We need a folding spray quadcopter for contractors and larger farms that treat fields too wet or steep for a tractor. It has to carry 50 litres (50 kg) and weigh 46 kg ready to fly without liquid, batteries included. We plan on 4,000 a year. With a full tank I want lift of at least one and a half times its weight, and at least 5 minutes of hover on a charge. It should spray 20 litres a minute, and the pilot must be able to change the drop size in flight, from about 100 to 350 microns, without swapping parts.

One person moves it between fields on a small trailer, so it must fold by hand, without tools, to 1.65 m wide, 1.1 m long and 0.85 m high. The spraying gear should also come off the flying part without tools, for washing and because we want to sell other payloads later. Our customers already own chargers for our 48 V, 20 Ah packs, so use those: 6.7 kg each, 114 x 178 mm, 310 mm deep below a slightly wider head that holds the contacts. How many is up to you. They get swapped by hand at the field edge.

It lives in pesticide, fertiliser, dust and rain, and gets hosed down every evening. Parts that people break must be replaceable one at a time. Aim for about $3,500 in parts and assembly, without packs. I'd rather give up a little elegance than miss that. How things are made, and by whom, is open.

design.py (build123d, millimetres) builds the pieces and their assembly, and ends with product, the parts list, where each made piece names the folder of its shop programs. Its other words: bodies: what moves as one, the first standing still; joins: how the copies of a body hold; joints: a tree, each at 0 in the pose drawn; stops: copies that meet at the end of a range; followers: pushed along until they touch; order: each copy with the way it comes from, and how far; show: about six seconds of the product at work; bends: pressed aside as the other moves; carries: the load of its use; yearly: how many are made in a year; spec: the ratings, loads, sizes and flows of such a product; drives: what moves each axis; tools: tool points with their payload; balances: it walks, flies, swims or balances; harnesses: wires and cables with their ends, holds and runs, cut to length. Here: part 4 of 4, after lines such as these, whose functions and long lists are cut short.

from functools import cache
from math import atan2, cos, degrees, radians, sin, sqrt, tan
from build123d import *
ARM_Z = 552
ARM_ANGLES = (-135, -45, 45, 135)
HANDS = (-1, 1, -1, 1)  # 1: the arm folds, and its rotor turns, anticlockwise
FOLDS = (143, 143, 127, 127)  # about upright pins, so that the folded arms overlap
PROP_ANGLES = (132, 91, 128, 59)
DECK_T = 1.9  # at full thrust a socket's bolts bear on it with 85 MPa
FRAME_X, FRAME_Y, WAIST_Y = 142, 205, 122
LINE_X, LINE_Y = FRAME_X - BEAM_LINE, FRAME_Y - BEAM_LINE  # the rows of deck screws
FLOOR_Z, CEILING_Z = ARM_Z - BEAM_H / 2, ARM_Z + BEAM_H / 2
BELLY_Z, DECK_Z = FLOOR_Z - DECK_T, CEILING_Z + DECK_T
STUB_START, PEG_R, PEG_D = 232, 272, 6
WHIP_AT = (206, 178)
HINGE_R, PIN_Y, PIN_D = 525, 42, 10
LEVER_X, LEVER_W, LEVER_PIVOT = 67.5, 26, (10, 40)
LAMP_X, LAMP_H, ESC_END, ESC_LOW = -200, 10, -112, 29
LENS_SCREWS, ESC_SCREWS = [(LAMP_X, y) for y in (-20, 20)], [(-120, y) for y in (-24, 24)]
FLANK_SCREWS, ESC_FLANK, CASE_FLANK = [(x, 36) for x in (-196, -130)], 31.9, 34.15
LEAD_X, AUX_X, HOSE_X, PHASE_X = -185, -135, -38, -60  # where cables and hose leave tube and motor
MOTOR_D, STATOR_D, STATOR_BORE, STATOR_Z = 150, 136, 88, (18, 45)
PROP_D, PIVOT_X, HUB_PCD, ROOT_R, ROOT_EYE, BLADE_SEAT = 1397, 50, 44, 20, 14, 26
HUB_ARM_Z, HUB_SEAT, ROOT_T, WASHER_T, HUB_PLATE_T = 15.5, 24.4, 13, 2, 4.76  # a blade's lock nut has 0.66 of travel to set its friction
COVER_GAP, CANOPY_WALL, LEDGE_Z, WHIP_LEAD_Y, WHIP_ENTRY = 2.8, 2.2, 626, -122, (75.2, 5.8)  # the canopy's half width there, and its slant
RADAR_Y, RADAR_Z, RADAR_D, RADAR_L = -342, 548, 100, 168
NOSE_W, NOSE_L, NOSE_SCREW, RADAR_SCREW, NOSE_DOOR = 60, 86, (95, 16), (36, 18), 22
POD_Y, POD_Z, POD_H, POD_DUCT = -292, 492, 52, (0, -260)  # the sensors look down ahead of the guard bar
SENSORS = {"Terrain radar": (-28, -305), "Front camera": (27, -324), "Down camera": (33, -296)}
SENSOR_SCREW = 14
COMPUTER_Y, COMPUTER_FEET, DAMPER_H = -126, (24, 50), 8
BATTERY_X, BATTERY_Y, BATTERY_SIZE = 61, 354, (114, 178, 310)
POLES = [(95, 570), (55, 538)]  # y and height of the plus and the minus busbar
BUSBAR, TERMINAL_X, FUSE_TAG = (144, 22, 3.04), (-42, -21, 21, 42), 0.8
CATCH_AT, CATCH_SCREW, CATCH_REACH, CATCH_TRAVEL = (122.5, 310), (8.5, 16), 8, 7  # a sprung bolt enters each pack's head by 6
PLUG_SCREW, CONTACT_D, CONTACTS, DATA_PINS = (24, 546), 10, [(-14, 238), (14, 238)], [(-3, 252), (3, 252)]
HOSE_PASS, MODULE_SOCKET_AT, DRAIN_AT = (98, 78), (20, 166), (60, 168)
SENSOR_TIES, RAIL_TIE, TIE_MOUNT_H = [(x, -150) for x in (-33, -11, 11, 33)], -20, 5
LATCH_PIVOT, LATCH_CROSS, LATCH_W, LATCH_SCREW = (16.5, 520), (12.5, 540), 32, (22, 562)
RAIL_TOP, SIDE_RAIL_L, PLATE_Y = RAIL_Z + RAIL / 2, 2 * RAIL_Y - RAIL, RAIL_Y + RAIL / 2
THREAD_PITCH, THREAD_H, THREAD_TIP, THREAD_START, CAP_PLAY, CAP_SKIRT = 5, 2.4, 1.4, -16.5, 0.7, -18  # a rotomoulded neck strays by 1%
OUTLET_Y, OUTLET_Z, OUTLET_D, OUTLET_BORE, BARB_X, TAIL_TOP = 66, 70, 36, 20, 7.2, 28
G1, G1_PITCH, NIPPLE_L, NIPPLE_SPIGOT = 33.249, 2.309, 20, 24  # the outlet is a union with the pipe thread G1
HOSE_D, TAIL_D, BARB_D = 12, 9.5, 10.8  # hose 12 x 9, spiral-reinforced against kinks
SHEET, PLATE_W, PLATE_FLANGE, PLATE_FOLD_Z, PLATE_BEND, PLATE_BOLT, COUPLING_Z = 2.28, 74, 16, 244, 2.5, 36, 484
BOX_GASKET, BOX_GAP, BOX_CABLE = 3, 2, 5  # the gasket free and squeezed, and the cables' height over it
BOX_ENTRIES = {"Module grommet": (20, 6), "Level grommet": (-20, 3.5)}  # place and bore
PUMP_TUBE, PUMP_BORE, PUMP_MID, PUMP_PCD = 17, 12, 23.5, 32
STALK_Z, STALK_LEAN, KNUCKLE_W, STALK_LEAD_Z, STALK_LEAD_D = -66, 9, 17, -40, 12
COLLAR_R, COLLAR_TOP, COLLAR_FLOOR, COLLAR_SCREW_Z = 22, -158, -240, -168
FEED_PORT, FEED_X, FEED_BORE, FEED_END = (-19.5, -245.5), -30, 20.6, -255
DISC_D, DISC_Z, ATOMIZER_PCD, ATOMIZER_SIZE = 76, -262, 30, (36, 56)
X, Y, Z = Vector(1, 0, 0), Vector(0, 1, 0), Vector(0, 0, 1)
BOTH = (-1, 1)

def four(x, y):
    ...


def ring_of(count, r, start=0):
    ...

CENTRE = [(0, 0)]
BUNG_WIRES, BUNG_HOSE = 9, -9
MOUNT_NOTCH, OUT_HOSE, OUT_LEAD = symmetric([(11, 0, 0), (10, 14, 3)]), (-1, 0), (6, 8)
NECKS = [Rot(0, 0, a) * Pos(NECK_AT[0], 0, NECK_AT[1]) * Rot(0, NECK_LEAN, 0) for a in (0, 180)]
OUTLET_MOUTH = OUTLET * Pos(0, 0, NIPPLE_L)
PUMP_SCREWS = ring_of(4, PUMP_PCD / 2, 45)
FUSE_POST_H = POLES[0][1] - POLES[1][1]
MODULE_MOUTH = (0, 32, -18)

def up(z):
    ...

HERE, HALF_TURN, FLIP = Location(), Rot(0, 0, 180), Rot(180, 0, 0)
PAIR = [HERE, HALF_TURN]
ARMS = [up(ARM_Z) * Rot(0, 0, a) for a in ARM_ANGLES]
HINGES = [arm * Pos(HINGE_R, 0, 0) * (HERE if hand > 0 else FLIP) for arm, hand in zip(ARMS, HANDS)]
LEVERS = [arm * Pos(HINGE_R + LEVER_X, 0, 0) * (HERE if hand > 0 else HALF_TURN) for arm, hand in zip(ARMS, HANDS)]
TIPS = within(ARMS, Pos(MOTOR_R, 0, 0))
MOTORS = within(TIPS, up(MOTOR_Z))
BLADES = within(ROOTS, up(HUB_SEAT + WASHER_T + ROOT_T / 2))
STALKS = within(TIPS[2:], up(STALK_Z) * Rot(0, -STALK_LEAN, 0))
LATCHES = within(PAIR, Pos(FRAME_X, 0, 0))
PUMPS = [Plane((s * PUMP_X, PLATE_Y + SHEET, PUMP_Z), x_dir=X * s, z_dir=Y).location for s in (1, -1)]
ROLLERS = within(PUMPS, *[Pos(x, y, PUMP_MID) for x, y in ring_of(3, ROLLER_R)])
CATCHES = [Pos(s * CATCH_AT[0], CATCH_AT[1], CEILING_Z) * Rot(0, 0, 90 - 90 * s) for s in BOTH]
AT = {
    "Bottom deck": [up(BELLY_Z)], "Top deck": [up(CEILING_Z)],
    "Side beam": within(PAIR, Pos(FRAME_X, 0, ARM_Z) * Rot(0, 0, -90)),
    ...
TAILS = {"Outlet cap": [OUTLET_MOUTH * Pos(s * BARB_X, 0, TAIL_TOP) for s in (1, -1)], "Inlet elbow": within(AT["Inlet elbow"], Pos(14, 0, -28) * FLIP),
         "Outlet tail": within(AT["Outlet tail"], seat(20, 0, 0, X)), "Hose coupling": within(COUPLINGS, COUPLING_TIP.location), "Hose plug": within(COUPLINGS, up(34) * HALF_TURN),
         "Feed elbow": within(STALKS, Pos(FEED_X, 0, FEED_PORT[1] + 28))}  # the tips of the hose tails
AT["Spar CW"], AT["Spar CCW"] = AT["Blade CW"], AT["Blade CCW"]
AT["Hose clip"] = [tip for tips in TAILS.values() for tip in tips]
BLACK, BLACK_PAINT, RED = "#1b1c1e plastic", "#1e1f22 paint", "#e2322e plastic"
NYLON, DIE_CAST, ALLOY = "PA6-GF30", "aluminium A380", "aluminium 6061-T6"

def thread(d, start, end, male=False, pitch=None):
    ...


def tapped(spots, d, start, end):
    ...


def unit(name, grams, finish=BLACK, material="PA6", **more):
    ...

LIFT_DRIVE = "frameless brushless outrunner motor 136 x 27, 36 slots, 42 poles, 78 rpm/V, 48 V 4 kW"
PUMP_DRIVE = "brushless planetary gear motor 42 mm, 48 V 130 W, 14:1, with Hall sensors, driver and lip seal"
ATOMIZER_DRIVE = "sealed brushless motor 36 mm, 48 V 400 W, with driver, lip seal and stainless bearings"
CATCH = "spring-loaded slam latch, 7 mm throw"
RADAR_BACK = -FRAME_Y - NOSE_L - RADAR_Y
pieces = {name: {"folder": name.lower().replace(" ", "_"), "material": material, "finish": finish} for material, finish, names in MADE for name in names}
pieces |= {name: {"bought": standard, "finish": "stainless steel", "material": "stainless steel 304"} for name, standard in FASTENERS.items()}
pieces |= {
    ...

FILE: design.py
    "Link spacer": unit("nylon spacer 13 x 17 x 7", 1, RED),
    "Hinge bush": unit("flanged bronze-backed PTFE plain bearing 10 x 12 x 12", 4, "bronze", "phosphor bronze"),
    "Blade sleeve": unit(f"bronze plain bearing 10 x {ROOT_EYE} x {ROOT_T}", 8, "bronze", "phosphor bronze"),
    "Stator": unit(LIFT_DRIVE, 880, "copper", "electrical steel M270-35A"),
    "Magnet ring": unit(LIFT_DRIVE, 470, BLACK_PAINT, "mild steel S235"),
    "Speed controller": unit("potted speed controller 13S 200 A, with speed limit, isolated CAN and pulse inputs, 120 ohm terminator, lamp and 48 V output fused at 15 A", 210,
                             threads=tapped(LENS_SCREWS + ESC_SCREWS, 3, 48, 40)
                             + [thread(4, (x, s * ESC_FLANK, z), (x, s * (ESC_FLANK - 8), z)) for x, z in FLANK_SCREWS for s in BOTH]),
    "Battery catch": unit(CATCH, 9), "Catch bolt": unit(CATCH, 20, "stainless steel", "stainless steel 304"),
    "Bay sleeve": unit("aluminium compression limiter 5.3 x 8", 0.3, "aluminium", ALLOY),
    "Feed fuse": unit("bolt-on fuse 25 A 150 V DC, BS 88 size LET", 20, "white plastic"),
    "Fuse post": unit(f"standoff insulator M5 x {FUSE_POST_H}, stud and insert", 12, RED, NYLON,
                      threads=[thread(5, (0, 0, 0), (0, 0, -8), True), *tapped(CENTRE, 5, FUSE_POST_H, FUSE_POST_H - 9)]),
    "Battery": unit("lithium polymer battery 13S 48.1 V 20 Ah, with protection, fuse, switch, thermistors and a CAN gauge", 6700, "#9a9d9f plastic", "PC"),

    "Battery socket": unit("battery socket 60 V 250 A, with two data pins; its contacts float by 1 mm", 230,
                           threads=[thread(6, (0, y, z), (0, y, z - 12)) for y, z in POLES]
                           + [thread(5, (s * PLUG_SCREW[0], FRAME_Y + 4, PLUG_SCREW[1]), (s * PLUG_SCREW[0], FRAME_Y + 16, PLUG_SCREW[1])) for s in BOTH]),
    "Flight computer": unit("sealed flight computer 12 V 12 W, with inertial sensors, RTK receiver, two radio links, five CAN ports and two camera inputs",
                            260, "dark grey paint", ALLOY),
    "Damper": unit("rubber mount 10 x 8, M3", 2, "black rubber", "rubber NR", threads=[thread(3, (0, 0, 0), (0, 0, -5), True), *tapped(CENTRE, 3, DAMPER_H, 3)]),
    "Radar": unit("sealed imaging radar 12 V 12 W", 480, "#34363b plastic", "PC", threads=[thread(4, (x, RADAR_BACK, z), (x, RADAR_BACK - 10, z)) for x, z in four(*RADAR_SCREW)]),
    **{name: unit(f"sealed {name.lower()} module 12 V 3 W" + ", power and video over coax" * ("camera" in name), 70,
                  threads=tapped([(s * SENSOR_SCREW, 0) for s in BOTH], 3, 0, -8)) for name in SENSORS},
    "Satellite antenna": unit("RTK satellite antenna with coax lead", 25),
    "Radio whip": unit("radio antenna 2.4 GHz with coax lead, M5 stud", 15, threads=[thread(5, (0, 0, 0), (0, 0, -5), True)]),
    "Module socket": unit("M12 power panel socket, 4 poles, 63 V 12 A", 20, "nickel", "brass C360", threads=[thread(16, (0, 0, 0), (0, 0, 12), True, 1.5)]),
    "Hose coupling": unit("valved quick coupling, panel elbow, for 9 mm hose", 12, "white plastic", "acetal (POM)", threads=[thread(16, (0, 0, 0), (0, 0, 10), True, 1.5)]),
    "Hose plug": unit("valved quick-coupling plug with O-ring, for 9 mm hose", 5, "white plastic", "acetal (POM)"),
    "Feed elbow": unit("barbed elbow for 9 mm hose, M10 x 1 taper", 3, material="acetal (POM)", threads=[thread(10, (0, 0, 0), (8, 0, 0), True, 1)]),
    "Outlet nipple": unit("spin-weld tank nipple G1", 11, "#f3f1e6 plastic", "HDPE", threads=[thread(G1, (0, 0, 5), (0, 0, NIPPLE_L), True, G1_PITCH)]),
    "Union nut": unit("ribbed union nut G1", 8, material="PP", threads=[thread(G1, (0, 0, -12), (0, 0, 4), pitch=G1_PITCH)]),
    "Tank insert": unit("closed-end knurled tank insert M6, 30 mm flange with bonded seal", 12, "stainless steel", "stainless steel 316", threads=tapped(CENTRE, 6, -0.2, -12.5)),
    **{name: unit("panel nut M16 x 1.5", 2, threads=[thread(16, (0, 0, 0), (0, 0, 4), pitch=1.5)]) for name in ("Panel nut", "Coupling nut")},
    **{name: unit(f"cable grommet {size}", 1, "black rubber", "rubber EPDM") for name, size in (("Grommet", "14 x 5"), ("Nose grommet", "25 x 14"), ("Deck grommet", "20 x 12"))},
    "Radio grommet": unit("slit edge grommet for 2 mm cable", 1, "black rubber", "rubber EPDM"),
    **{name: unit(f"slit edge grommet for {bore} mm cable", 1, "black rubber", "rubber EPDM") for name, (_, bore) in BOX_ENTRIES.items()},
    "Coax bush": unit("push-in cable bush 9 x 2", 1, "black rubber", "rubber EPDM"),
    "Vent valve": unit("push-in duckbill valve for an 8 mm hole, opens inward at 3 mbar", 1, "black rubber", "rubber FKM"),
    "Hose clip": unit("stepless ear clip 13.3 x 7", 2, "stainless steel", "stainless steel 304", set=True),  # its ear is pinched shut behind the barb
    **{name: unit("self-adhesive cable tie mount 19 x 19", 1) for name in ("Deck tie mount", "Rail tie mount")},
    "Tank nut": unit("closed-end knurled blind rivet nut M6 with a seal under its head", 5, "stainless steel", "stainless steel 316", threads=tapped(CENTRE, 6, 1.5, -14)),
    "Filler strainer": unit("basket strainer 80 mm, 20 mesh", 30, "stainless steel", "stainless steel 316"),
    "Outlet strainer": unit("suction strainer 19 mm, 50 mesh", 5, "stainless steel", "stainless steel 316"),
    "Level sensor": unit("non-contact level sensor 5 V", 25),
    "Pump motor": unit(PUMP_DRIVE, 330, BLACK_PAINT, ALLOY, threads=tapped(PUMP_SCREWS, 4, -SHEET, -12)),
    "Pump shaft": unit(PUMP_DRIVE, 18, "stainless steel", "stainless steel 420"),
    "Pump tube": unit("peristaltic pump hose 17 x 12", 22, "#e8dcb8 plastic", "TPE", tube=PUMP_TUBE),
    "Inlet elbow": unit("barbed reducing elbow 12 to 9", 5, material="PP"), "Outlet tail": unit("barbed reducer 12 to 9", 3, material="PP"),
    "Atomizer motor": unit(ATOMIZER_DRIVE, 200, BLACK_PAINT, ALLOY, threads=tapped(ring_of(2, ATOMIZER_PCD / 2, 90), 3, 0, 7)),
    "Atomizer shaft": unit(ATOMIZER_DRIVE, 23, "stainless steel", "stainless steel 316", threads=[thread(6, (0, 0, 0.3), (0, 0, -9), True)]),
}


def named(name, k=0, shares=1):
    """The copies of a piece, or the k-th of so many equal shares of them."""
    each = len(AT[name]) // shares
    return [f"{name}-{n + 1}" for n in range(k * each, (k + 1) * each)]


def share(k, shares, *names):
    return [copy for name in names for copy in named(name, k, shares)]


def place_of(copy):
    name, _, number = copy.rpartition("-")
    return AT[name][int(number) - 1]


def point(frame, x=0, y=0, z=0):
    return [round(v, 4) for v in (frame * Pos(x, y, z)).position]


def way(frame, direction):
    return [round(v, 6) for v in (frame * Pos(Vector(direction))).position - frame.position]


def hinge(name, on, frame, axis=Z, **more):
    return {"name": name, "type": "hinge", "on": on, "moves": name, "at": point(frame), "axis": way(frame, axis), **more}


def slide(name, frame, axis, travel, **more):
    return hinge(name, "frame", frame, axis, type="slide", range=[0, travel], **more)


def tail_owner(name, k):
    return named(name)[k % len(AT[name])]


def joined(first, second, how):
    """Joins the copies of two pieces in turn; the more numerous are shared out among the others."""
    a, b = named(first), named(second)
    n = max(len(a), len(b))
    return [[a[k * len(a) // n], b[k * len(b) // n], how] for k in range(n)]


BLADE_COPIES = [*named("Blade CW", 0, 2), *named("Blade CCW", 0, 2), *named("Blade CW", 1, 2), *named("Blade CCW", 1, 2)]
SPAR_COPIES = [copy.replace("Blade", "Spar") for copy in BLADE_COPIES]
STUB_CLAMPS = [("B-2", "A-4"), ("A-1", "B-3"), ("B-1", "A-3"), ("A-2", "B-4")]  # each arm's lower and upper socket half
# For folding, each pair of blades lies together and points back along its arm, 20 degrees aside.
# One side is folded at a time, front arm first: so the centre of gravity stays 175 mm or more ahead of the heels.
PARKED = {f"rotor {k + 1}": HANDS[k] * (ARM_ANGLES[k] + 90 + turn - PROP_ANGLES[k]) % 360 for k, turn in enumerate((20, -20, -20, 20))}
BLADES_FOLDED = {f"blade {n}": 88 if n % 2 else -88 for n in range(1, 9)}
FOLDED = [{f"arm {k + 1}": FOLDS[k]} for k in range(4)]
LEVER_OPEN = 100
CLIPS = {name: named("Hose clip", k, len(TAILS)) for k, name in enumerate(TAILS)}
bodies, joints, drives, stops, followers = {"frame": []}, [], [], [], []
for k in range(4):
    n = k + 1
    bodies[f"arm {n}"] = share(k, 4, "Outer hinge", "Arm tube", "Arm screw", "Hinge bush", "Lever pin", "Mount half", "Motor foot", "Mount washer", "Mount screw",
                               "Mount nut", "Tip guard", "Guard screw", "Controller case", "Controller cradle", "Speed controller", "Lamp lens", "Case screw",
                               "Controller screw", "Flank screw", "Lens screw", "Stator carrier", "Stator", "Motor screw", "Bearing outer ring")
    bodies[f"arm {n}"] += named("Front mount bolt", k, 2) if k < 2 else [CLIPS["Feed elbow"][k - 2]] + share(
        k - 2, 2, "Rear mount bolt", "Hose grommet", "Stalk cheek", "Stalk half", "Stalk washer", "Stalk bolt", "Stalk nut", "Feed collar", "Collar screw",
        "Feed elbow", "Atomizer motor", "Atomizer screw")
    bodies[f"lever {n}"] = [f"Arm lever-{n}"]
    bodies[f"rotor {n}"] = share(k, 4, "Bell", "Magnet ring", "Motor shaft", "Bearing inner ring", "Bearing spacer", "Retaining washer", "Retaining screw",
                                 "Blade hub", "Hub plate", "Hub screw", "Blade washer", "Blade bolt", "Blade nut")
    joints += [hinge(f"arm {n}", "frame", HINGES[k] * Pos(0, PIN_Y, 0), range=[0, FOLDS[k]], after={**PARKED, **BLADES_FOLDED, **(FOLDED[3 - k] if k > 1 else {}), f"lever {n}": LEVER_OPEN},
                     holds_by=[f"Arm lever-{n}", f"Inner hinge-{n}"]),
               hinge(f"lever {n}", f"arm {n}", LEVERS[k] * Pos(0, *LEVER_PIVOT), -X, range=[0, 198], holds_by=[f"Arm lever-{n}", f"Inner hinge-{n}"]),
               hinge(f"rotor {n}", f"arm {n}", MOTORS[k], Z * HANDS[k])]
    stops.append({"joint": f"arm {n}", "at": 0, "between": [f"Outer hinge-{n}", f"Lock adjuster-{n}"]})
    # 0.122 N m an ampere: 4 kW at 2,200 rpm is 17 N m, and the controller's 200 A give 24.
    # The controller caps the rotor at 2,450 rpm, well below the blades' flutter.
    drives.append({"joint": f"rotor {n}", "by": [f"Stator-{n}", f"Magnet ring-{n}"], "rated": 17, "peak": 24, "speed": 2450 * 6})
    for b in (2 * k, 2 * k + 1):
        bodies[f"blade {b + 1}"] = [BLADE_COPIES[b], SPAR_COPIES[b], f"Blade sleeve-{b + 1}"]
        joints.append(hinge(f"blade {b + 1}", f"rotor {n}", BLADES[b], range=[-103, 103], holds_by=[f"Blade washer-{2 * b + 1}", BLADE_COPIES[b]]))
for k in range(2):
    n = k + 1
    bodies[f"disc {n}"] = share(k, 2, "Atomizer shaft", "Spray disc", "Disc nut")
    bodies[f"pump {n}"] = share(k, 2, "Pump shaft", "Roller carrier", "Roller pin", "Roller inner ring")
    bodies[f"latch {n}"] = [f"Latch lever-{n}"]
    bodies[f"link {n}"] = share(k, 2, "Cross pin", "Link spacer", "Latch link", "Link nut")
    joints += [hinge(f"disc {n}", f"arm {n + 2}", STALKS[k] * up(DISC_Z)), hinge(f"pump {n}", "frame", PUMPS[k], Z * (1 - 2 * k)),
               hinge(f"latch {n}", "frame", LATCHES[k] * Pos(LATCH_PIVOT[0], 0, LATCH_PIVOT[1]), Y, range=[0, 90], holds_by="hand"),
               hinge(f"link {n}", f"latch {n}", AT["Cross pin"][k], Y, range=[-100, 2], holds_by="hand")]
    followers.append({"joint": f"link {n}", "between": [f"Latch link-{n}", f"Keeper-{n}"], "pushed": True})
    stops.append({"joint": f"latch {n}", "at": 0, "between": [f"Latch lever-{n}", f"Latch base-{n}"]})
    bodies[f"catch {n}"], bodies[f"battery {n}"] = [f"Catch bolt-{n}"], [f"Battery-{n}"]
    joints += [slide(f"catch {n}", CATCHES[k] * up(6), X, CATCH_TRAVEL, holds_by=[f"Battery catch-{n}", f"Catch bolt-{n}"]),
               slide(f"battery {n}", AT["Battery"][k], Z, BATTERY_SIZE[2] + 20, comes_out=True, after={f"catch {n}": CATCH_TRAVEL}, holds_by=[f"Catch bolt-{n}", f"Battery-{n}"])]
    stops += [{"joint": f"catch {n}", "at": at, "between": [f"Catch bolt-{n}", f"Battery catch-{n}"]} for at in (0, CATCH_TRAVEL)]
    stops.append({"joint": f"battery {n}", "at": 0, "between": [f"Battery-{n}", "Battery frame-1"]})
    bodies[f"cap {n}"] = share(k, 2, "Filler cap", "Vent valve")
    joints.append(hinge(f"cap {n}", "frame", NECKS[k], type="screw", pitch=THREAD_PITCH, range=[0, 1440], comes_out=True, holds_by=[f"Filler gasket-{n}", f"Filler cap-{n}"]))
    # A pump moves 19 ml a turn: 11 litres a minute at 570 rpm. A disc's 400 W motor gives 0.23 N m: it flings that at 8,300 rpm, and 5.7 litres a minute at 16,000.
    drives += [{"joint": f"disc {n}", "by": [f"Atomizer motor-{n}", f"Atomizer shaft-{n}"], "rated": 0.23, "peak": 0.5, "speed": 16000 * 6},
               {"joint": f"pump {n}", "by": [f"Pump motor-{n}", f"Pump shaft-{n}"], "rated": 1.6, "peak": 3, "speed": 570 * 6}]
    for r in range(3 * k, 3 * k + 3):
        bodies[f"roller {r + 1}"] = share(r, 6, "Pump roller", "Roller outer ring")
        joints.append(hinge(f"roller {r + 1}", f"pump {n}", ROLLERS[r]))

joins = [[a, b, "weld"] for a in named("Side rail") for b in named("Cross rail")]  # TIG fillets
joins += [["Rail tie mount-1", "Cross rail-1", "glue"]] + [[collar, f"Cross rail-{n}", "glue"] for collar, n in zip(named("Leg collar"), (2, 1, 1, 2))]
joins += [[f"Hose grommet-{k + 1}", named("Mount half", k + 2, 4)[0], "glue"] for k in range(2)]
joins += [[blade, spar, "overmould"] for blade, spar in zip(BLADE_COPIES, SPAR_COPIES)]
joins += [[sleeve, blade, "press"] for sleeve, blade in zip(named("Blade sleeve"), BLADE_COPIES)]
joins += [[clip, tail_owner(name, k), "clamp"] for name, clips in CLIPS.items() for k, clip in enumerate(clips)]
# Under "press": the bearings' inner rings are a push fit, clamped by the retaining screw, and their outer rings have retaining compound; clinch nuts and
# standoffs are locked by the sheet that flows into their groove; the carriers are pushed onto a D shaft, and the fittings are held by their barbs
for how, pairs in {
    "glue": [("Stub tube", "Inner hinge"), ("Arm tube", "Outer hinge"), ("Stator", "Stator carrier"), ("Magnet ring", "Bell"), ("Satellite antenna", "Handle half"),
             ("Deck tie mount", "Bottom deck"), ("Keeper pad", "Keeper"), ("Cover gasket", "Pump plate"), ("Canopy gasket", "Top deck")],
    "press": [("Cable bung", "Stub tube"), ("Hinge bush", "Outer hinge"), ("Lever pin", "Outer hinge"), ("Latch pin", "Latch base"), ("Motor shaft", "Bell"),
              ("Bearing outer ring", "Stator carrier"), ("Bearing inner ring", "Motor shaft"), ("Canopy nut", "Top deck"), ("Bar nut", "Bottom deck"),
              ("Hub standoff", "Bottom deck"), ("Spray standoff", "Pump plate"), ("Board cover nut", "Pump plate"), ("Roller carrier", "Pump shaft"),
              ("Inlet elbow", "Pump tube"), ("Outlet tail", "Pump tube"), ("Side panel nut", "Side beam"), ("Nose nut", "Front beam"), ("Whip nut", "Top deck"),
              ("Damper nut", "Top deck"), ("Terminal nut", "Busbar"), ("Coax bush", "Side beam"), ("Tank insert", "Tank"),
              ("Roller outer ring", "Pump roller"), ("Roller inner ring", "Roller pin")],
    "weld": [("Outlet nipple", "Tank")],
    "crimp": [("Tank nut", "Tank")],
    "snap": [("Hose plug", "Hose coupling"), ("Nose grommet", "Front beam"), ("Deck grommet", "Bottom deck"), ("Grommet", "Pump plate"), ("Vent valve", "Filler cap")],
}.items():
    joins += [join for a, b in pairs for join in joined(a, b, how)]
joins += [[pin, carrier, "press"] for k in range(2) for pin in named("Roller pin", k, 2) for carrier in named("Roller carrier", k, 2)]


def put(names, direction=Z, travel=120, frame=HERE):
    """One step: these copies come from a direction given in a frame."""
    return [{"put": [names] if isinstance(names, str) else names, "from": way(frame, direction), "travel": travel}]


def fit(names, direction=Z, travel=60):
    """Each copy comes along its own axis; copies of one piece that come the same way share a step."""
    steps = {}
    for copy in names:
        steps.setdefault((copy.rpartition("-")[0], *way(place_of(copy), direction)), []).append(copy)
    return [{"put": together, "from": list(key[1:]), "travel": travel} for key, together in steps.items()]


def aside(name, steps, direction=Z, travel=120, frame=HERE):
    return [{"group": name, "steps": steps}] + put("@" + name, direction, travel, frame)


def screw_on(copy):
    frame = place_of(copy)
    return [put(copy, Z, 5 * THREAD_PITCH, frame)[0] | {"lead": THREAD_PITCH, "at": point(frame)}]


def through_filler(copy):
    """An insert comes down a filler on a wand, crosses the tank and rises into its hole."""
    place = place_of(copy).position
    neck = NECKS[place.X < 0]
    x, y, z = Vector(point(neck, z=-100)) - place
    return {"put": [copy], "path": [[0, 0, z], [x, y, 0], way(neck, Z * 160)]}


def every(*names):
    return share(0, 1, *names)


def motor_steps(k):
    own = lambda *names: share(k, 4, *names)
    lower, upper = ([f"Bearing {part} ring-{2 * k + n}" for part in ("outer", "inner")] for n in (1, 2))
    return (fit(own("Stator carrier")) + put(own("Stator", "Magnet ring")) + put(upper, -Z) + fit(own("Bearing spacer"), -Z) + put(lower, -Z)
            + aside(f"bell {k + 1}", fit(own("Bell", "Motor shaft"), travel=80)) + fit(own("Retaining washer", "Retaining screw"))
            + fit(own("Motor foot"), -Z) + fit(own("Motor screw")))


def stalk_steps(k):
    own = lambda *names: share(k, 2, *names)
    stalk = aside(f"stalk {k + 1}", fit(own("Stalk half"), -Y), -Z) + fit(own("Stalk washer", "Stalk bolt", "Stalk nut"))
    head = (fit(own("Feed collar")) + fit(own("Feed elbow"), -X) + fit([CLIPS["Feed elbow"][k]]) + put(own("Atomizer motor", "Atomizer shaft"), frame=STALKS[k])
            + fit(own("Atomizer screw")) + fit(own("Spray disc"), -Z) + fit(own("Disc nut")))
    return fit(own("Hose grommet"), -Z) + stalk + aside(f"atomizer {k + 1}", head, -Z, frame=STALKS[k]) + fit(own("Collar screw"))


def arm_steps(k):
    own, n = lambda *names: share(k, 4, *names), k + 1
    steps = (fit(own("Arm tube")) + fit(own("Outer hinge"), -X, 100) + fit(own("Arm screw", "Hinge bush")) + fit(own("Arm lever"), (0, -0.02, 1))
             + fit(own("Lever pin"), Z * HANDS[k]) + fit(own("Speed controller", "Mount half")) + aside(f"motor {n}", motor_steps(k))
             + fit(own("Mount washer", "Mount screw")))
    if k < 2:
        steps += fit(named("Front mount bolt", k, 2) + own("Mount nut"), travel=100)
    else:
        steps += fit(share(k - 2, 2, "Stalk cheek", "Rear mount bolt") + own("Mount nut"), travel=100) + stalk_steps(k - 2)
    steps += [{"put": own("Controller case"), "path": [[0, 0, 12], way(ARMS[k], X * -22), [0, 0, 100]]}] + fit(own("Controller cradle"), -Z)
    return steps + fit(own("Case screw", "Controller screw", "Flank screw", "Lamp lens", "Lens screw", "Tip guard", "Guard screw"))


def propeller_steps(k):
    own = lambda *names: share(k, 4, *names)
    blades = [step for b in (2 * k, 2 * k + 1) for step in aside(f"sleeved blade {b + 1}", fit([SPAR_COPIES[b], BLADE_COPIES[b], f"Blade sleeve-{b + 1}"]))]
    return fit(own("Blade hub") + own("Blade washer")[::2]) + blades + fit(own("Blade washer")[1::2] + own("Hub plate", "Blade bolt", "Blade nut"))


def pump_steps(k):
    own, n = lambda *names: share(k, 2, *names), k + 1
    rotor = fit([f"Roller carrier-{2 * n - 1}", *own("Roller pin")])
    for r in range(3 * k, 3 * k + 3):
        bearings = [put(share(2 * r + side, 12, "Roller outer ring", "Roller inner ring"), Y * s, 20)[0] for side, s in enumerate(BOTH)]
        rotor += aside(f"pump roller {r + 1}", fit(named("Pump roller", r, 6)) + bearings, Y, 40)
    rotor += fit([f"Roller carrier-{2 * n}"])
    return (put(own("Pump motor", "Pump shaft"), -Y) + fit(own("Pump housing", "Pump screw"))
            + aside(f"pump hose {n}", fit(own("Pump tube", "Inlet elbow", "Outlet tail"), X), Y) + aside(f"pump rotor {n}", rotor, Y)
            + fit(own("Pump cover", "Pump cover screw") + [CLIPS[name][k] for name in ("Inlet elbow", "Outlet tail")]))


pump_unit = (fit(every("Pump plate", "Board cover nut", "Spray standoff", "Grommet", "Cover gasket")) + pump_steps(0) + pump_steps(1)
             + fit(every("Spray board", "Spray board screw", *BOX_ENTRIES)) + fit(every("Hose coupling"), -Z) + fit(every("Coupling nut") + CLIPS["Hose coupling"], travel=30))
tank_steps = fit(every("Tank", "Outlet nipple", "Tank nut")) + [through_filler(copy) for copy in named("Tank insert")]
tank_steps += fit(every("Level sensor", "Level screw", "Outlet strainer", "Outlet gasket", "Outlet cap", "Union nut") + CLIPS["Outlet cap"])
order = put("Cross rail-1") + put(named("Side rail"), -Y) + put("Cross rail-2", -Y) + fit(every("Crush sleeve"), -Z) + fit(every("Keeper", "Keeper bolt", "Keeper nut", "Rail tie mount"))
order += put(named("Keeper pad"), -Z, 40)
order += aside("tank", tank_steps, -Z) + fit(every("Seat post", "Tank bolt", "Hanger bolt"), travel=100)
for k in range(2):
    sleeves = [step for row in (2 * k, 2 * k + 1) for step in put(named("Leg sleeve", row, 4), -X, 50, PAIR[k])]
    order += aside(f"leg {k + 1}", fit(share(k, 2, "Leg", "Tank saddle", "Leg collar")) + sleeves, X, 350, PAIR[k])
order += fit(every("Leg bolt", "Leg nut")) + aside("pump unit", pump_unit, Y) + fit(every("Plate bolt", "Plate nut"))

platform = fit(every("Bottom deck", "Bar nut", "Hub standoff", "Deck tie mount", "Deck grommet"))
for k in range(2):
    platform += aside(f"side beam {k + 1}", fit(share(k, 2, "Side beam", "Side panel nut")) + fit(named("Coax bush", k, 2), -Z, 20))
platform += aside("front beam", fit(every("Front beam", "Nose nut", "Nose grommet"))) + fit(every("Rear beam", "Belly screw", "Side panel", "Panel screw"))
platform += fit(every("Module socket"), -Z) + fit(every("Panel nut"))
platform += put("Battery frame-1", Y) + fit(every("Bay sleeve", "Bay bolt", "Bay plate", "Bay nut"), travel=30)
platform += [{"put": named("Battery socket"), "path": [[0, 172, 0], [0, 0, 120]]}]
platform += fit(every("Battery socket screw"), travel=90)
for k in range(2):
    platform += aside(f"busbar {k + 1}", fit(share(k, 2, "Busbar", "Terminal nut"))) + put(share(k, 2, "Battery catch", "Catch bolt"))
platform += fit(every("Catch screw", "Pole screw", "Terminal screw", "Fuse post", "Feed fuse", "Fuse screw", "Hub board", "Hub board screw"), travel=90)
for k in range(2):
    lever = fit(share(k, 2, "Latch base", "Latch lever"), X) + fit(named("Latch pin", k, 2)) + fit(named("Cross pin", k, 2), Y, 80)
    platform += aside(f"module latch {k + 1}", lever + fit(named("Link spacer", k, 2)), X, frame=LATCHES[k])
platform += fit(every("Latch screw", "Latch nut")) + put([f"Socket half {low}" for low, _ in STUB_CLAMPS])
for k in range(4):
    # Each arm is threaded on the bench and connected while the frame is still open.
    arm = fit(share(k, 4, "Inner hinge", "Stub tube"), -X, 80) + fit(named("Stub screw", k, 4))
    arm += aside(f"outer arm {k + 1}", arm_steps(k), X, 150, ARMS[k]) + fit(share(k, 4, "Hinge pin", "Hinge nut", "Lock adjuster"), travel=90)
    platform += aside(f"whole arm {k + 1}", arm + fit(named("Cable bung", k, 4), -X))
platform += put([f"Socket half {high}" for _, high in STUB_CLAMPS]) + aside("upper deck", fit(every("Top deck", "Canopy nut", "Whip nut", "Damper nut")))
platform += fit(every("Deck screw", "Socket bolt", "Socket nut", "Radio whip", "Damper", "Flight computer", "Canopy gasket", "Radio grommet", "Computer screw"), travel=110)
platform += aside("sensor pod", fit(every("Camera housing", *SENSORS), -Z, 90) + fit(every("Sensor screw")), -Z, 40) + fit(every("Housing screw"))
platform += put("Guard bar-1", -Z) + fit(every("Bar screw"))
platform += aside("nose", put("Nose bracket-1") + put("Radar-1", -Y) + fit(every("Radar screw"), travel=100), -Y) + fit(every("Nose screw"))
for k in range(2):
    platform += aside(f"handle {k + 1}", fit([f"Satellite antenna-{k + 1}", *share(k, 2, "Handle half", "Handle screw")]))
platform += fit(every("Handle foot screw"))
for k in range(2):
    order += [{"put": [f"Latch link-{k + 1}"], "path": [[0, 0, -10], way(LATCHES[k], X * 30), [0, 0, 200]]}]
order += aside("platform", platform, travel=200) + fit(every("Link nut"), travel=30)
for k, s in enumerate((1, -1)):
    order += [{"put": [copy], "path": [[0, -16, 0], [s * 150, 0, 0]]} for copy in (f"Hose plug-{k + 1}", CLIPS["Hose plug"][k])]
order += fit(every("Board cover", "Board cover screw", "Canopy", "Canopy screw", "Nose cover", "Cover screw", "Filler strainer", "Filler gasket"), travel=110)
order += screw_on("Filler cap-1") + screw_on("Filler cap-2") + fit(every("Vent valve"))
for k in range(4):
    order += aside(f"propeller {k + 1}", propeller_steps(k)) + fit(named("Hub screw", k, 4), travel=70)
for k in range(2):
    order += [put(f"Battery-{k + 1}", travel=400)[0] | {"aside": {f"Catch bolt-{k + 1}": way(CATCHES[k], X * CATCH_TRAVEL)}}]

# Rails. 48 V: two packs in parallel, each with its own switch and fuse, feed the busbars with 275 A in a laden hover while spraying.
#   Each speed controller takes 62 A from them (134 A for seconds) and drives its lift motor with 86 A RMS a phase; the rear ones also feed an atomizer with 10 A.
#   The motors are stopped by radio; pulling both packs isolates the aircraft.
#   The hub takes 6.3 A (11 A for seconds) through a 25 A fuse on the plus bar. Its branches have fuses of their own: 10 A for the module, 2 A for each converter.
#   On the spray board each pump motor, with its driver and Hall sensors, has a 5 A slow fuse: it takes 2.7 A, and 5.1 A for seconds.
# 12 V: two converters on the hub share the flight computer's 1.5 A, cameras included, and either carries it alone; a third gives the radars 1.25 A.
# 5 V from the spray board's converter: its controller and the level sensor.
# Data: five CAN lines, each with a terminator at both ends (front motors, rear motors, packs, radars, module), a throttle pulse to each speed controller as
#   a second path
def end(on, by, frame, at, out, **more):
    return {"on": on, "by": by, "at": point(frame, *at), "out": way(frame, out), **more}


def tail(name, k):
    return end(tail_owner(name, k), "fitting", TAILS[name][k], (0, 0, 0), Z)


def socket(board_name, reference):
    return {"board": f"{board_name} board-1", "ref": f"J{reference}"}


def hold(frame, at, along, **kind):
    return {**kind, "at": point(frame, *at), "along": way(frame, along)}


def tied(mount, d):
    return {"tie": hold(place_of(mount), (0, 0, TIE_MOUNT_H + d / 2 + 0.2), Y, tie=mount)}


def lugs(x, out):
    """Ring terminals on the plus and the minus busbar."""
    return {name: end(f"Terminal screw-{k * len(TERMINAL_X) + TERMINAL_X.index(x) + 1}", "ring M5", HERE, (x, y, z + BUSBAR[2]), out, row=[0, 0, 1])
            for k, (name, (y, z)) in enumerate(zip(("plus", "minus"), POLES))}


def can(line):
    return [f"{line}_H", f"{line}_L"]


def arm_nets(k):
    return [*can("REAR" if k > 1 else "FRONT"), f"PULSE{k + 1}", "GND"]


def screened(first, second, nets, size, d, skip=(0, 0)):
    """A cable of twisted pairs; skip: the pins that other wires take before it at each end."""
    cores = [[net, str(skip[0] + k), str(skip[1] + k), colour, 0.05] for k, (net, colour) in enumerate(zip(nets, COLOURS[2:]), 1)]
    return [{"kind": f"{len(nets) // 2}x2x{size} screened twisted pair robot cable", "d": d, "from": first, "to": second, "cores": cores}]


def pin_to_pin(first, second, nets, size="AWG24", amps=0.05, thin="AWG24"):
    """Supply and return, then the signals."""
    return [[net, f"{first}.{k}", f"{second}.{k}", f"{size if k < 3 else thin} silicone {colour}", amps if k < 3 else 0.05]
            for k, (net, colour) in enumerate(zip(nets, COLOURS), 1)]


def single(name, after, first, second, run, kind, d, holds=None):
    """One ready-made cable or hose."""
    return {"name": name, "after": after, "ends": {"a": first, "b": second}, "holds": holds or {}, "runs": [["a", *run, "b"]],
            "cables": [{"kind": kind, "d": d, "from": "a", "to": "b"}]}


HOSE, COAX, COLOURS = ("white PU hose", HOSE_D), ("coax RG178", 1.8), ("red", "black", "yellow", "green", "white", "brown", "blue", "grey")
COMPUTER_NETS = [["+12V", "GND", *can("FRONT"), *can("REAR"), *can("PACK")], [*(f"PULSE{n}" for n in range(1, 5)), *can("RADAR"), *can("MODULE")]]
PLUG_Z, COMPUTER_BACK = DECK_Z + DAMPER_H + 10, COMPUTER_Y + 43
harnesses = []
for k, (sx, sy) in enumerate(four(1, 1)):
    n, arm, tip, controller = k + 1, ARMS[k], TIPS[k], f"Speed controller-{k + 1}"
    door = [sx * 108, sy * 138, 572]
    terminals = lugs(sx * TERMINAL_X[2 if sy < 0 else 3], (Y * sy).rotate(Axis.Z, -30 * sx * sy))
    if sy < 0:
        feeds = [["plus", 315, [sx * 80, -40, 574], door, "bung"], ["minus", 280, [sx * 50, 5, 556], [sx * 86, -50, 556], [sx * 108, -138, 560], "bung"],
                 ["can", 205, [sx * 70, -85, 562], [sx * 104, -146, 566], "bung"]]
    else:
        feeds = [["plus", 140, door, "bung"], ["minus", 170, [sx * 66, 88, 546], [sx * 92, 132, 558], "bung"],
                 ["can", 255, [sx * 74, 25, 566], [sx * 104, 90, 584], [sx * 112, 134, 580], "bung"]]
    inboard = {name: plug | {"after": f"@whole arm {n}"} for name, plug in {**terminals, "can": socket("Hub", 9 + k) | {"keyed": "reaches no other"}}.items()}
    amps = 62 if sy < 0 else 72
    harnesses += [
        {"name": f"Arm {n}", "after": f"Hinge nut-{n}", "ends": {**inboard, "esc": end(controller, "lead", tip, (LEAD_X, 0, ESC_LOW), -Z)},
         "holds": {"bung": hold(arm, (STUB_START, 0, BUNG_WIRES), X, by=f"Cable bung-{n}", after=f"Cable bung-{n}")},
         "runs": [*feeds, {"via": ["bung", 703, point(arm, HINGE_R, 0, BUNG_WIRES), point(tip, LEAD_X - 30, 0, 2), "esc"], "cover": "braid"}],
         "wires": [["VBAT", "plus.1", "esc.1", "10 mm2 silicone red", amps], ["GND", "minus.1", "esc.2", "10 mm2 silicone black", amps]],
         "cables": screened("can", "esc", arm_nets(k), 0.14, 4, (0, 2))},
        {"name": f"Phases {n}", "after": f"@motor {n}",
         "ends": {"esc": end(controller, "bullet", tip, (ESC_END, 0, 38), X, row=way(tip, Y), pitch=8, mm2=16, amps=150),
                  "motor": end(f"Stator-{n}", "lead", MOTORS[k], (PHASE_X + 2, 0, STATOR_Z[0] - 6), -Z)},
         "runs": [["esc", 63, "motor"]], "wires": [[phase, f"esc.{p}", f"motor.{p}", "AWG6 silicone black", 86] for p, phase in enumerate("UVW", 1)]}]
for k, s in enumerate((1, -1)):
    n, arm, tip, stalk = k + 1, ARMS[k + 2], TIPS[k + 2], STALKS[k]
    grommet = AT["Hose grommet"][k]
    harnesses += [
        {"name": f"Atomizer {n}", "after": f"Stalk nut-{n}",
         "ends": {"esc": end(f"Speed controller-{n + 2}", "lead", tip, (AUX_X, 0, ESC_LOW), -Z),
                  "motor": end(f"Atomizer motor-{n}", "M12 power 4", stalk, (0, 0, COLLAR_FLOOR + 3 + ATOMIZER_SIZE[1]), Z, fitted_in_place=True)},
         "holds": {"grommet": hold(grommet, (*OUT_LEAD, 0.5), -Z, by=f"Hose grommet-{n}")},
         "runs": [["esc", 140, point(tip, -70, 8, 12), "grommet"],
                  {"via": ["grommet", 215, point(stalk, -15, 0, STALK_LEAD_Z), point(stalk, 0, 0, -80), "motor"], "cover": "sleeve"}],
         "wires": pin_to_pin("esc", "motor", ["+48V", "GND", "SPEED"], "AWG16", 10, "AWG22")},
        {"name": f"Pump {n}", "after": "Spray board screw-4",
         "ends": {"board": socket("Spray", 2 + k) | {"keyed": "labelled left and right", "fitted_in_place": True}, "motor": end(f"Pump motor-{n}", "lead", PUMPS[k], (-21, 0, -45), -X)},
         "holds": {"grommet": hold(AT["Grommet"][k], (0, 0, SHEET / 2), Z, by=f"Grommet-{n}")},
         "runs": [{"via": ["motor", 110, [s * 14, 196, 225], "grommet", 34, "board"], "cover": "sleeve"}],
         "wires": pin_to_pin("board", "motor", [f"VPUMP{n}", "GND", f"PWM{n}", f"TACH{n}"], "AWG20", 2.7, "AWG22")},
        single(f"Suction hose {n}", "Plate nut-2", tail("Outlet cap", k), tail("Inlet elbow", k), [200], *HOSE),
        single(f"Pressure hose {n}", "Plate nut-2", tail("Outlet tail", k), tail("Hose coupling", k), [295, [s * 156, 243, 270]], *HOSE),
        # One length from its plug under the deck to the atomizer: there is no joint inside the frame.
        single(f"Arm hose {n}", f"Hinge nut-{n + 2}", tail("Hose plug", k) | {"after": f"Hose plug-{n}"}, tail("Feed elbow", k),
               [142, [s * HOSE_PASS[0], 118, 466], "deck", 148, [s * 104, 126, 550], "bung",
                860, point(arm, HINGE_R, 0, BUNG_HOSE), point(tip, LEAD_X, 0, -14), point(tip, -85, 0, 4), "grommet", 257], *HOSE,
               {"deck": hold(AT["Deck grommet"][k], (0, 0, DECK_T / 2), Z, by=f"Deck grommet-{n}", after=f"@whole arm {n + 2}"),
                "bung": hold(arm, (STUB_START, 0, BUNG_HOSE), X, by=f"Cable bung-{n + 2}", after=f"Cable bung-{n + 2}"),
                "grommet": hold(grommet, (*OUT_HOSE, 0.5), -Z, by=f"Hose grommet-{n}")}),
        single(f"Satellite lead {n}", "Handle foot screw-4", end(f"Satellite antenna-{n}", "lead", HERE, (s * LINE_X, -26, DECK_Z + 78), -Y),
               end("Flight computer-1", "SMA", HERE, (s * 22, COMPUTER_BACK, PLUG_Z), Y, fitted_in_place=True),
               [100, [s * LINE_X, -51, DECK_Z + 45], "bush", 150, [s * 105, -45, 574], [s * 56, -40, DECK_Z]], *COAX,
               {"bush": hold(AT["Coax bush"][k], (0, 0, 3), -Z, by=f"Coax bush-{n}")}),
        single(f"Radio lead {n}", "Computer screw-4", end(f"Radio whip-{2 - k}", "lead", HERE, (s * (WHIP_AT[0] - 9), -WHIP_AT[1], DECK_Z + 3), X * -s),
               end("Flight computer-1", "SMA", HERE, (s * 31, WHIP_LEAD_Y, PLUG_Z), X * s), [110, "tape", 40, "grommet", 33], *COAX,
               {"tape": hold(HERE, (s * 112, WHIP_LEAD_Y - 3, DECK_Z + 1.2), X * -s, by="tape", on="Top deck-1"),
                "grommet": hold(AT["Radio grommet"][k], (0, -1, BOX_CABLE), -Y, by=f"Radio grommet-{n}")})]


def hub_cable(name, after, reference, far_end, run, wires, holds=None):
    return {"name": name, "after": after, "ends": {"hub": socket("Hub", reference) | {"keyed": "labelled"}, "unit": far_end}, "holds": holds or {},
            "runs": [{"via": ["hub", *run, "unit"], "cover": "twisted"}], "wires": pin_to_pin("hub", "unit", *wires)}


def with_pack_plug(cable):
    """The packs' pair leaves the first computer cable for a plug like the packs' own, so that the two computer cables can't change places on the hub."""
    wires = [[net, f"packs.{can('PACK').index(net) + 1}" if net in can("PACK") else first, *rest] for net, first, *rest in cable["wires"]]
    return cable | {"ends": cable["ends"] | {"packs": socket("Hub", 13)}, "wires": wires,
                    "runs": cable["runs"] + [{"via": ["packs", 118, "unit"], "cover": "twisted"}]}


def to_pod(door_x, door_z, duct_x, duct_y):
    """Through a grommet of the front beam and down the camera housing's duct."""
    return [[door_x, -FRAME_Y, ARM_Z + door_z], *([duct_x, POD_DUCT[1] + duct_y, z] for z in (FLOOR_Z, POD_Z))]


def gripped(grommet):
    return {"grommet": hold(AT[grommet][0], (0, -1, BOX_CABLE), -Y, by=f"{grommet}-1")}


def into_cover(grommet, outside, inside):
    x = BOX_ENTRIES[grommet][0]
    return [outside, [x, PLATE_Y + 14, 440], "grommet", inside]


for k, s in enumerate(BOTH):
    n, camera = k + 1, ("Front camera", "Down camera")[k]
    x, y = SENSORS[camera]
    computer = hub_cable(f"Computer cable {n}", "Computer screw-4", 3 + k, end("Flight computer-1", "M12 8", HERE, (s * 8.5, COMPUTER_BACK, PLUG_Z + 3), Y, keyed="male and female"),
                         [115], (COMPUTER_NETS[k], "AWG24", 0.05 if k else 1.5))
    harnesses += [
        computer if k else with_pack_plug(computer),
        hub_cable(f"Pack data {n}", "Hub board screw-4", 7 + k, end(f"Battery socket-{n}", "lead", HERE, (s * BATTERY_X, POLES[1][0] - 12, POLES[1][1] - 5), -Y), [36], [can("PACK")]),
        single(f"{camera} lead", "Housing screw-4", end("Flight computer-1", "SMA", HERE, (s * 31, COMPUTER_BACK - 13, PLUG_Z), X * s),
               end(f"{camera}-1", "lead", HERE, (x - (19, 8)[k], y + 12, POD_Z - 24), Y),
               [195, [s * 56, -75, PLUG_Z - 5], [s * 42, -58, CEILING_Z], [s * 30, -85, 560], "tie", (230, 210)[k], *to_pod(s * (NOSE_DOOR - 3), -2, 3 * s, -3)], *COAX, tied(f"Deck tie mount-{k + 2}", 1.8))]
harnesses += [
    hub_cable("Radar cable", "Bar screw-4", 5, end("Radar-1", "M8 4", HERE, (-16, -FRAME_Y - NOSE_L, RADAR_Z), Y), [120, "tie", 205, [-NOSE_DOOR - 2, -FRAME_Y, ARM_Z + 2]],
              (["VRADAR1", "GND", *can("RADAR")], "AWG24", 1), tied("Deck tie mount-1", 3.2)),
    hub_cable("Terrain radar cable", "Housing screw-4", 6, end("Terrain radar-1", "lead", AT["Terrain radar"][0], (6, 26, -24), Y), [120, "tie", 215, *to_pod(NOSE_DOOR + 2, 2, 0, 4)],
              (["VRADAR2", "GND", *can("RADAR")], "AWG24", 0.25), tied("Deck tie mount-4", 3.2)),
    {"name": "Hub feed", "after": "Hub board screw-4", "runs": [["plus", 71, "hub"], ["minus", 39, "hub"]],
     "ends": {"hub": socket("Hub", 1), **{name: end(copy, "ring M5", Pos(place_of(copy).position), (0, 0, 0), -Y, row=[0, 0, 1])
                                          for name, copy in (("plus", "Fuse screw-2"), ("minus", "Fuse post-1"))}},
     "wires": [["VAUX", "plus.1", "hub.2", "AWG12 silicone red", 6.3], ["GND", "minus.1", "hub.1", "AWG12 silicone black", 6.3]]},
    hub_cable("Module feed", "Hub board screw-4", 2, end("Module socket-1", "lead", AT["Module socket"][0], (0, 0, 12), Z), [185, [31, 60, 556], [26, 125, 552]],
              (["+48V", "GND", *can("MODULE")], "AWG16", 5.5, "AWG22")),
    {"name": "Module cable", "after": "Link nut-4",
     "ends": {"plug": end("Module socket-1", "M12 power 4", AT["Module socket"][0], MODULE_MOUTH, Y, exit=[0, 0, -1]), "board": socket("Spray", 1)},
     "holds": gripped("Module grommet"),
     "runs": [{"via": ["plug", *into_cover("Module grommet", 110, 23), "board"], "cover": "sleeve"}],  # its data pair is twisted
     "wires": pin_to_pin("plug", "board", ["+48V", "GND", *can("MODULE")], "AWG16", 5.5, "AWG22")},
    {"name": "Level cable", "after": "Plate nut-2",
     "ends": {"sensor": end("Level sensor-1", "lead", AT["Level sensor"][0], (0, 17, 9), Y), "board": socket("Spray", 4)},
     "holds": tied("Rail tie mount-1", 3.4) | gripped("Level grommet"),
     "runs": [{"via": ["sensor", 112, "tie", *into_cover("Level grommet", 115, 24), "board"], "cover": "sleeve"}],
     "wires": pin_to_pin("board", "sensor", ["+5V", "GND", "LEVEL"], "AWG24", 0.02)}]

RUNNING = {**{f"rotor {n}": 2160 for n in range(1, 5)}, **{f"pump {n}": 720 for n in (1, 2)}, **{f"disc {n}": 3600 for n in (1, 2)}}
product = {
    "name": "Folding 50 litre spray quadcopter",
    "yearly": 4000,
    "pieces": pieces, "bodies": bodies, "joins": joins, "joints": joints, "stops": stops, "followers": followers, "drives": drives,
    "bends": [list(pair) for pair in zip(named("Keeper pad"), named("Latch link"))],
    "order": order, "harnesses": harnesses,
    "balances": True,
    "tools": [{"on": "Tank-1", "at": [0, 0, 290], "payload_kg": 50}],
    "carries": [{"on": ["Tank-1"], "newtons": 490}],
    "show": [
        {"move": RUNNING, "seconds": 3.2, "steady": True},
        {"move": {rotor: RUNNING[rotor] + angle for rotor, angle in PARKED.items()}, "seconds": 0.6},
        {"move": {**BLADES_FOLDED, **{f"lever {n}": LEVER_OPEN for n in range(1, 5)}}, "seconds": 0.8},
        *[{"move": FOLDED[k], "seconds": 0.7} for k in (0, 3, 1, 2)],
    ],
    "spec": {"grams": 46000, "volts": 48,
             "flows": [{"of": "water", "bar": 0, "in": point(NECKS[0], z=-10), "out": point(OUTLET_MOUTH, BARB_X, 0, TAIL_TOP - 2), "bore": 3},
                       {"of": "water", "bar": 0, "in": point(TAILS["Feed elbow"][0], z=-2), "out": point(STALKS[0], -7.7, 0, FEED_END + 3), "bore": 5}]},
}
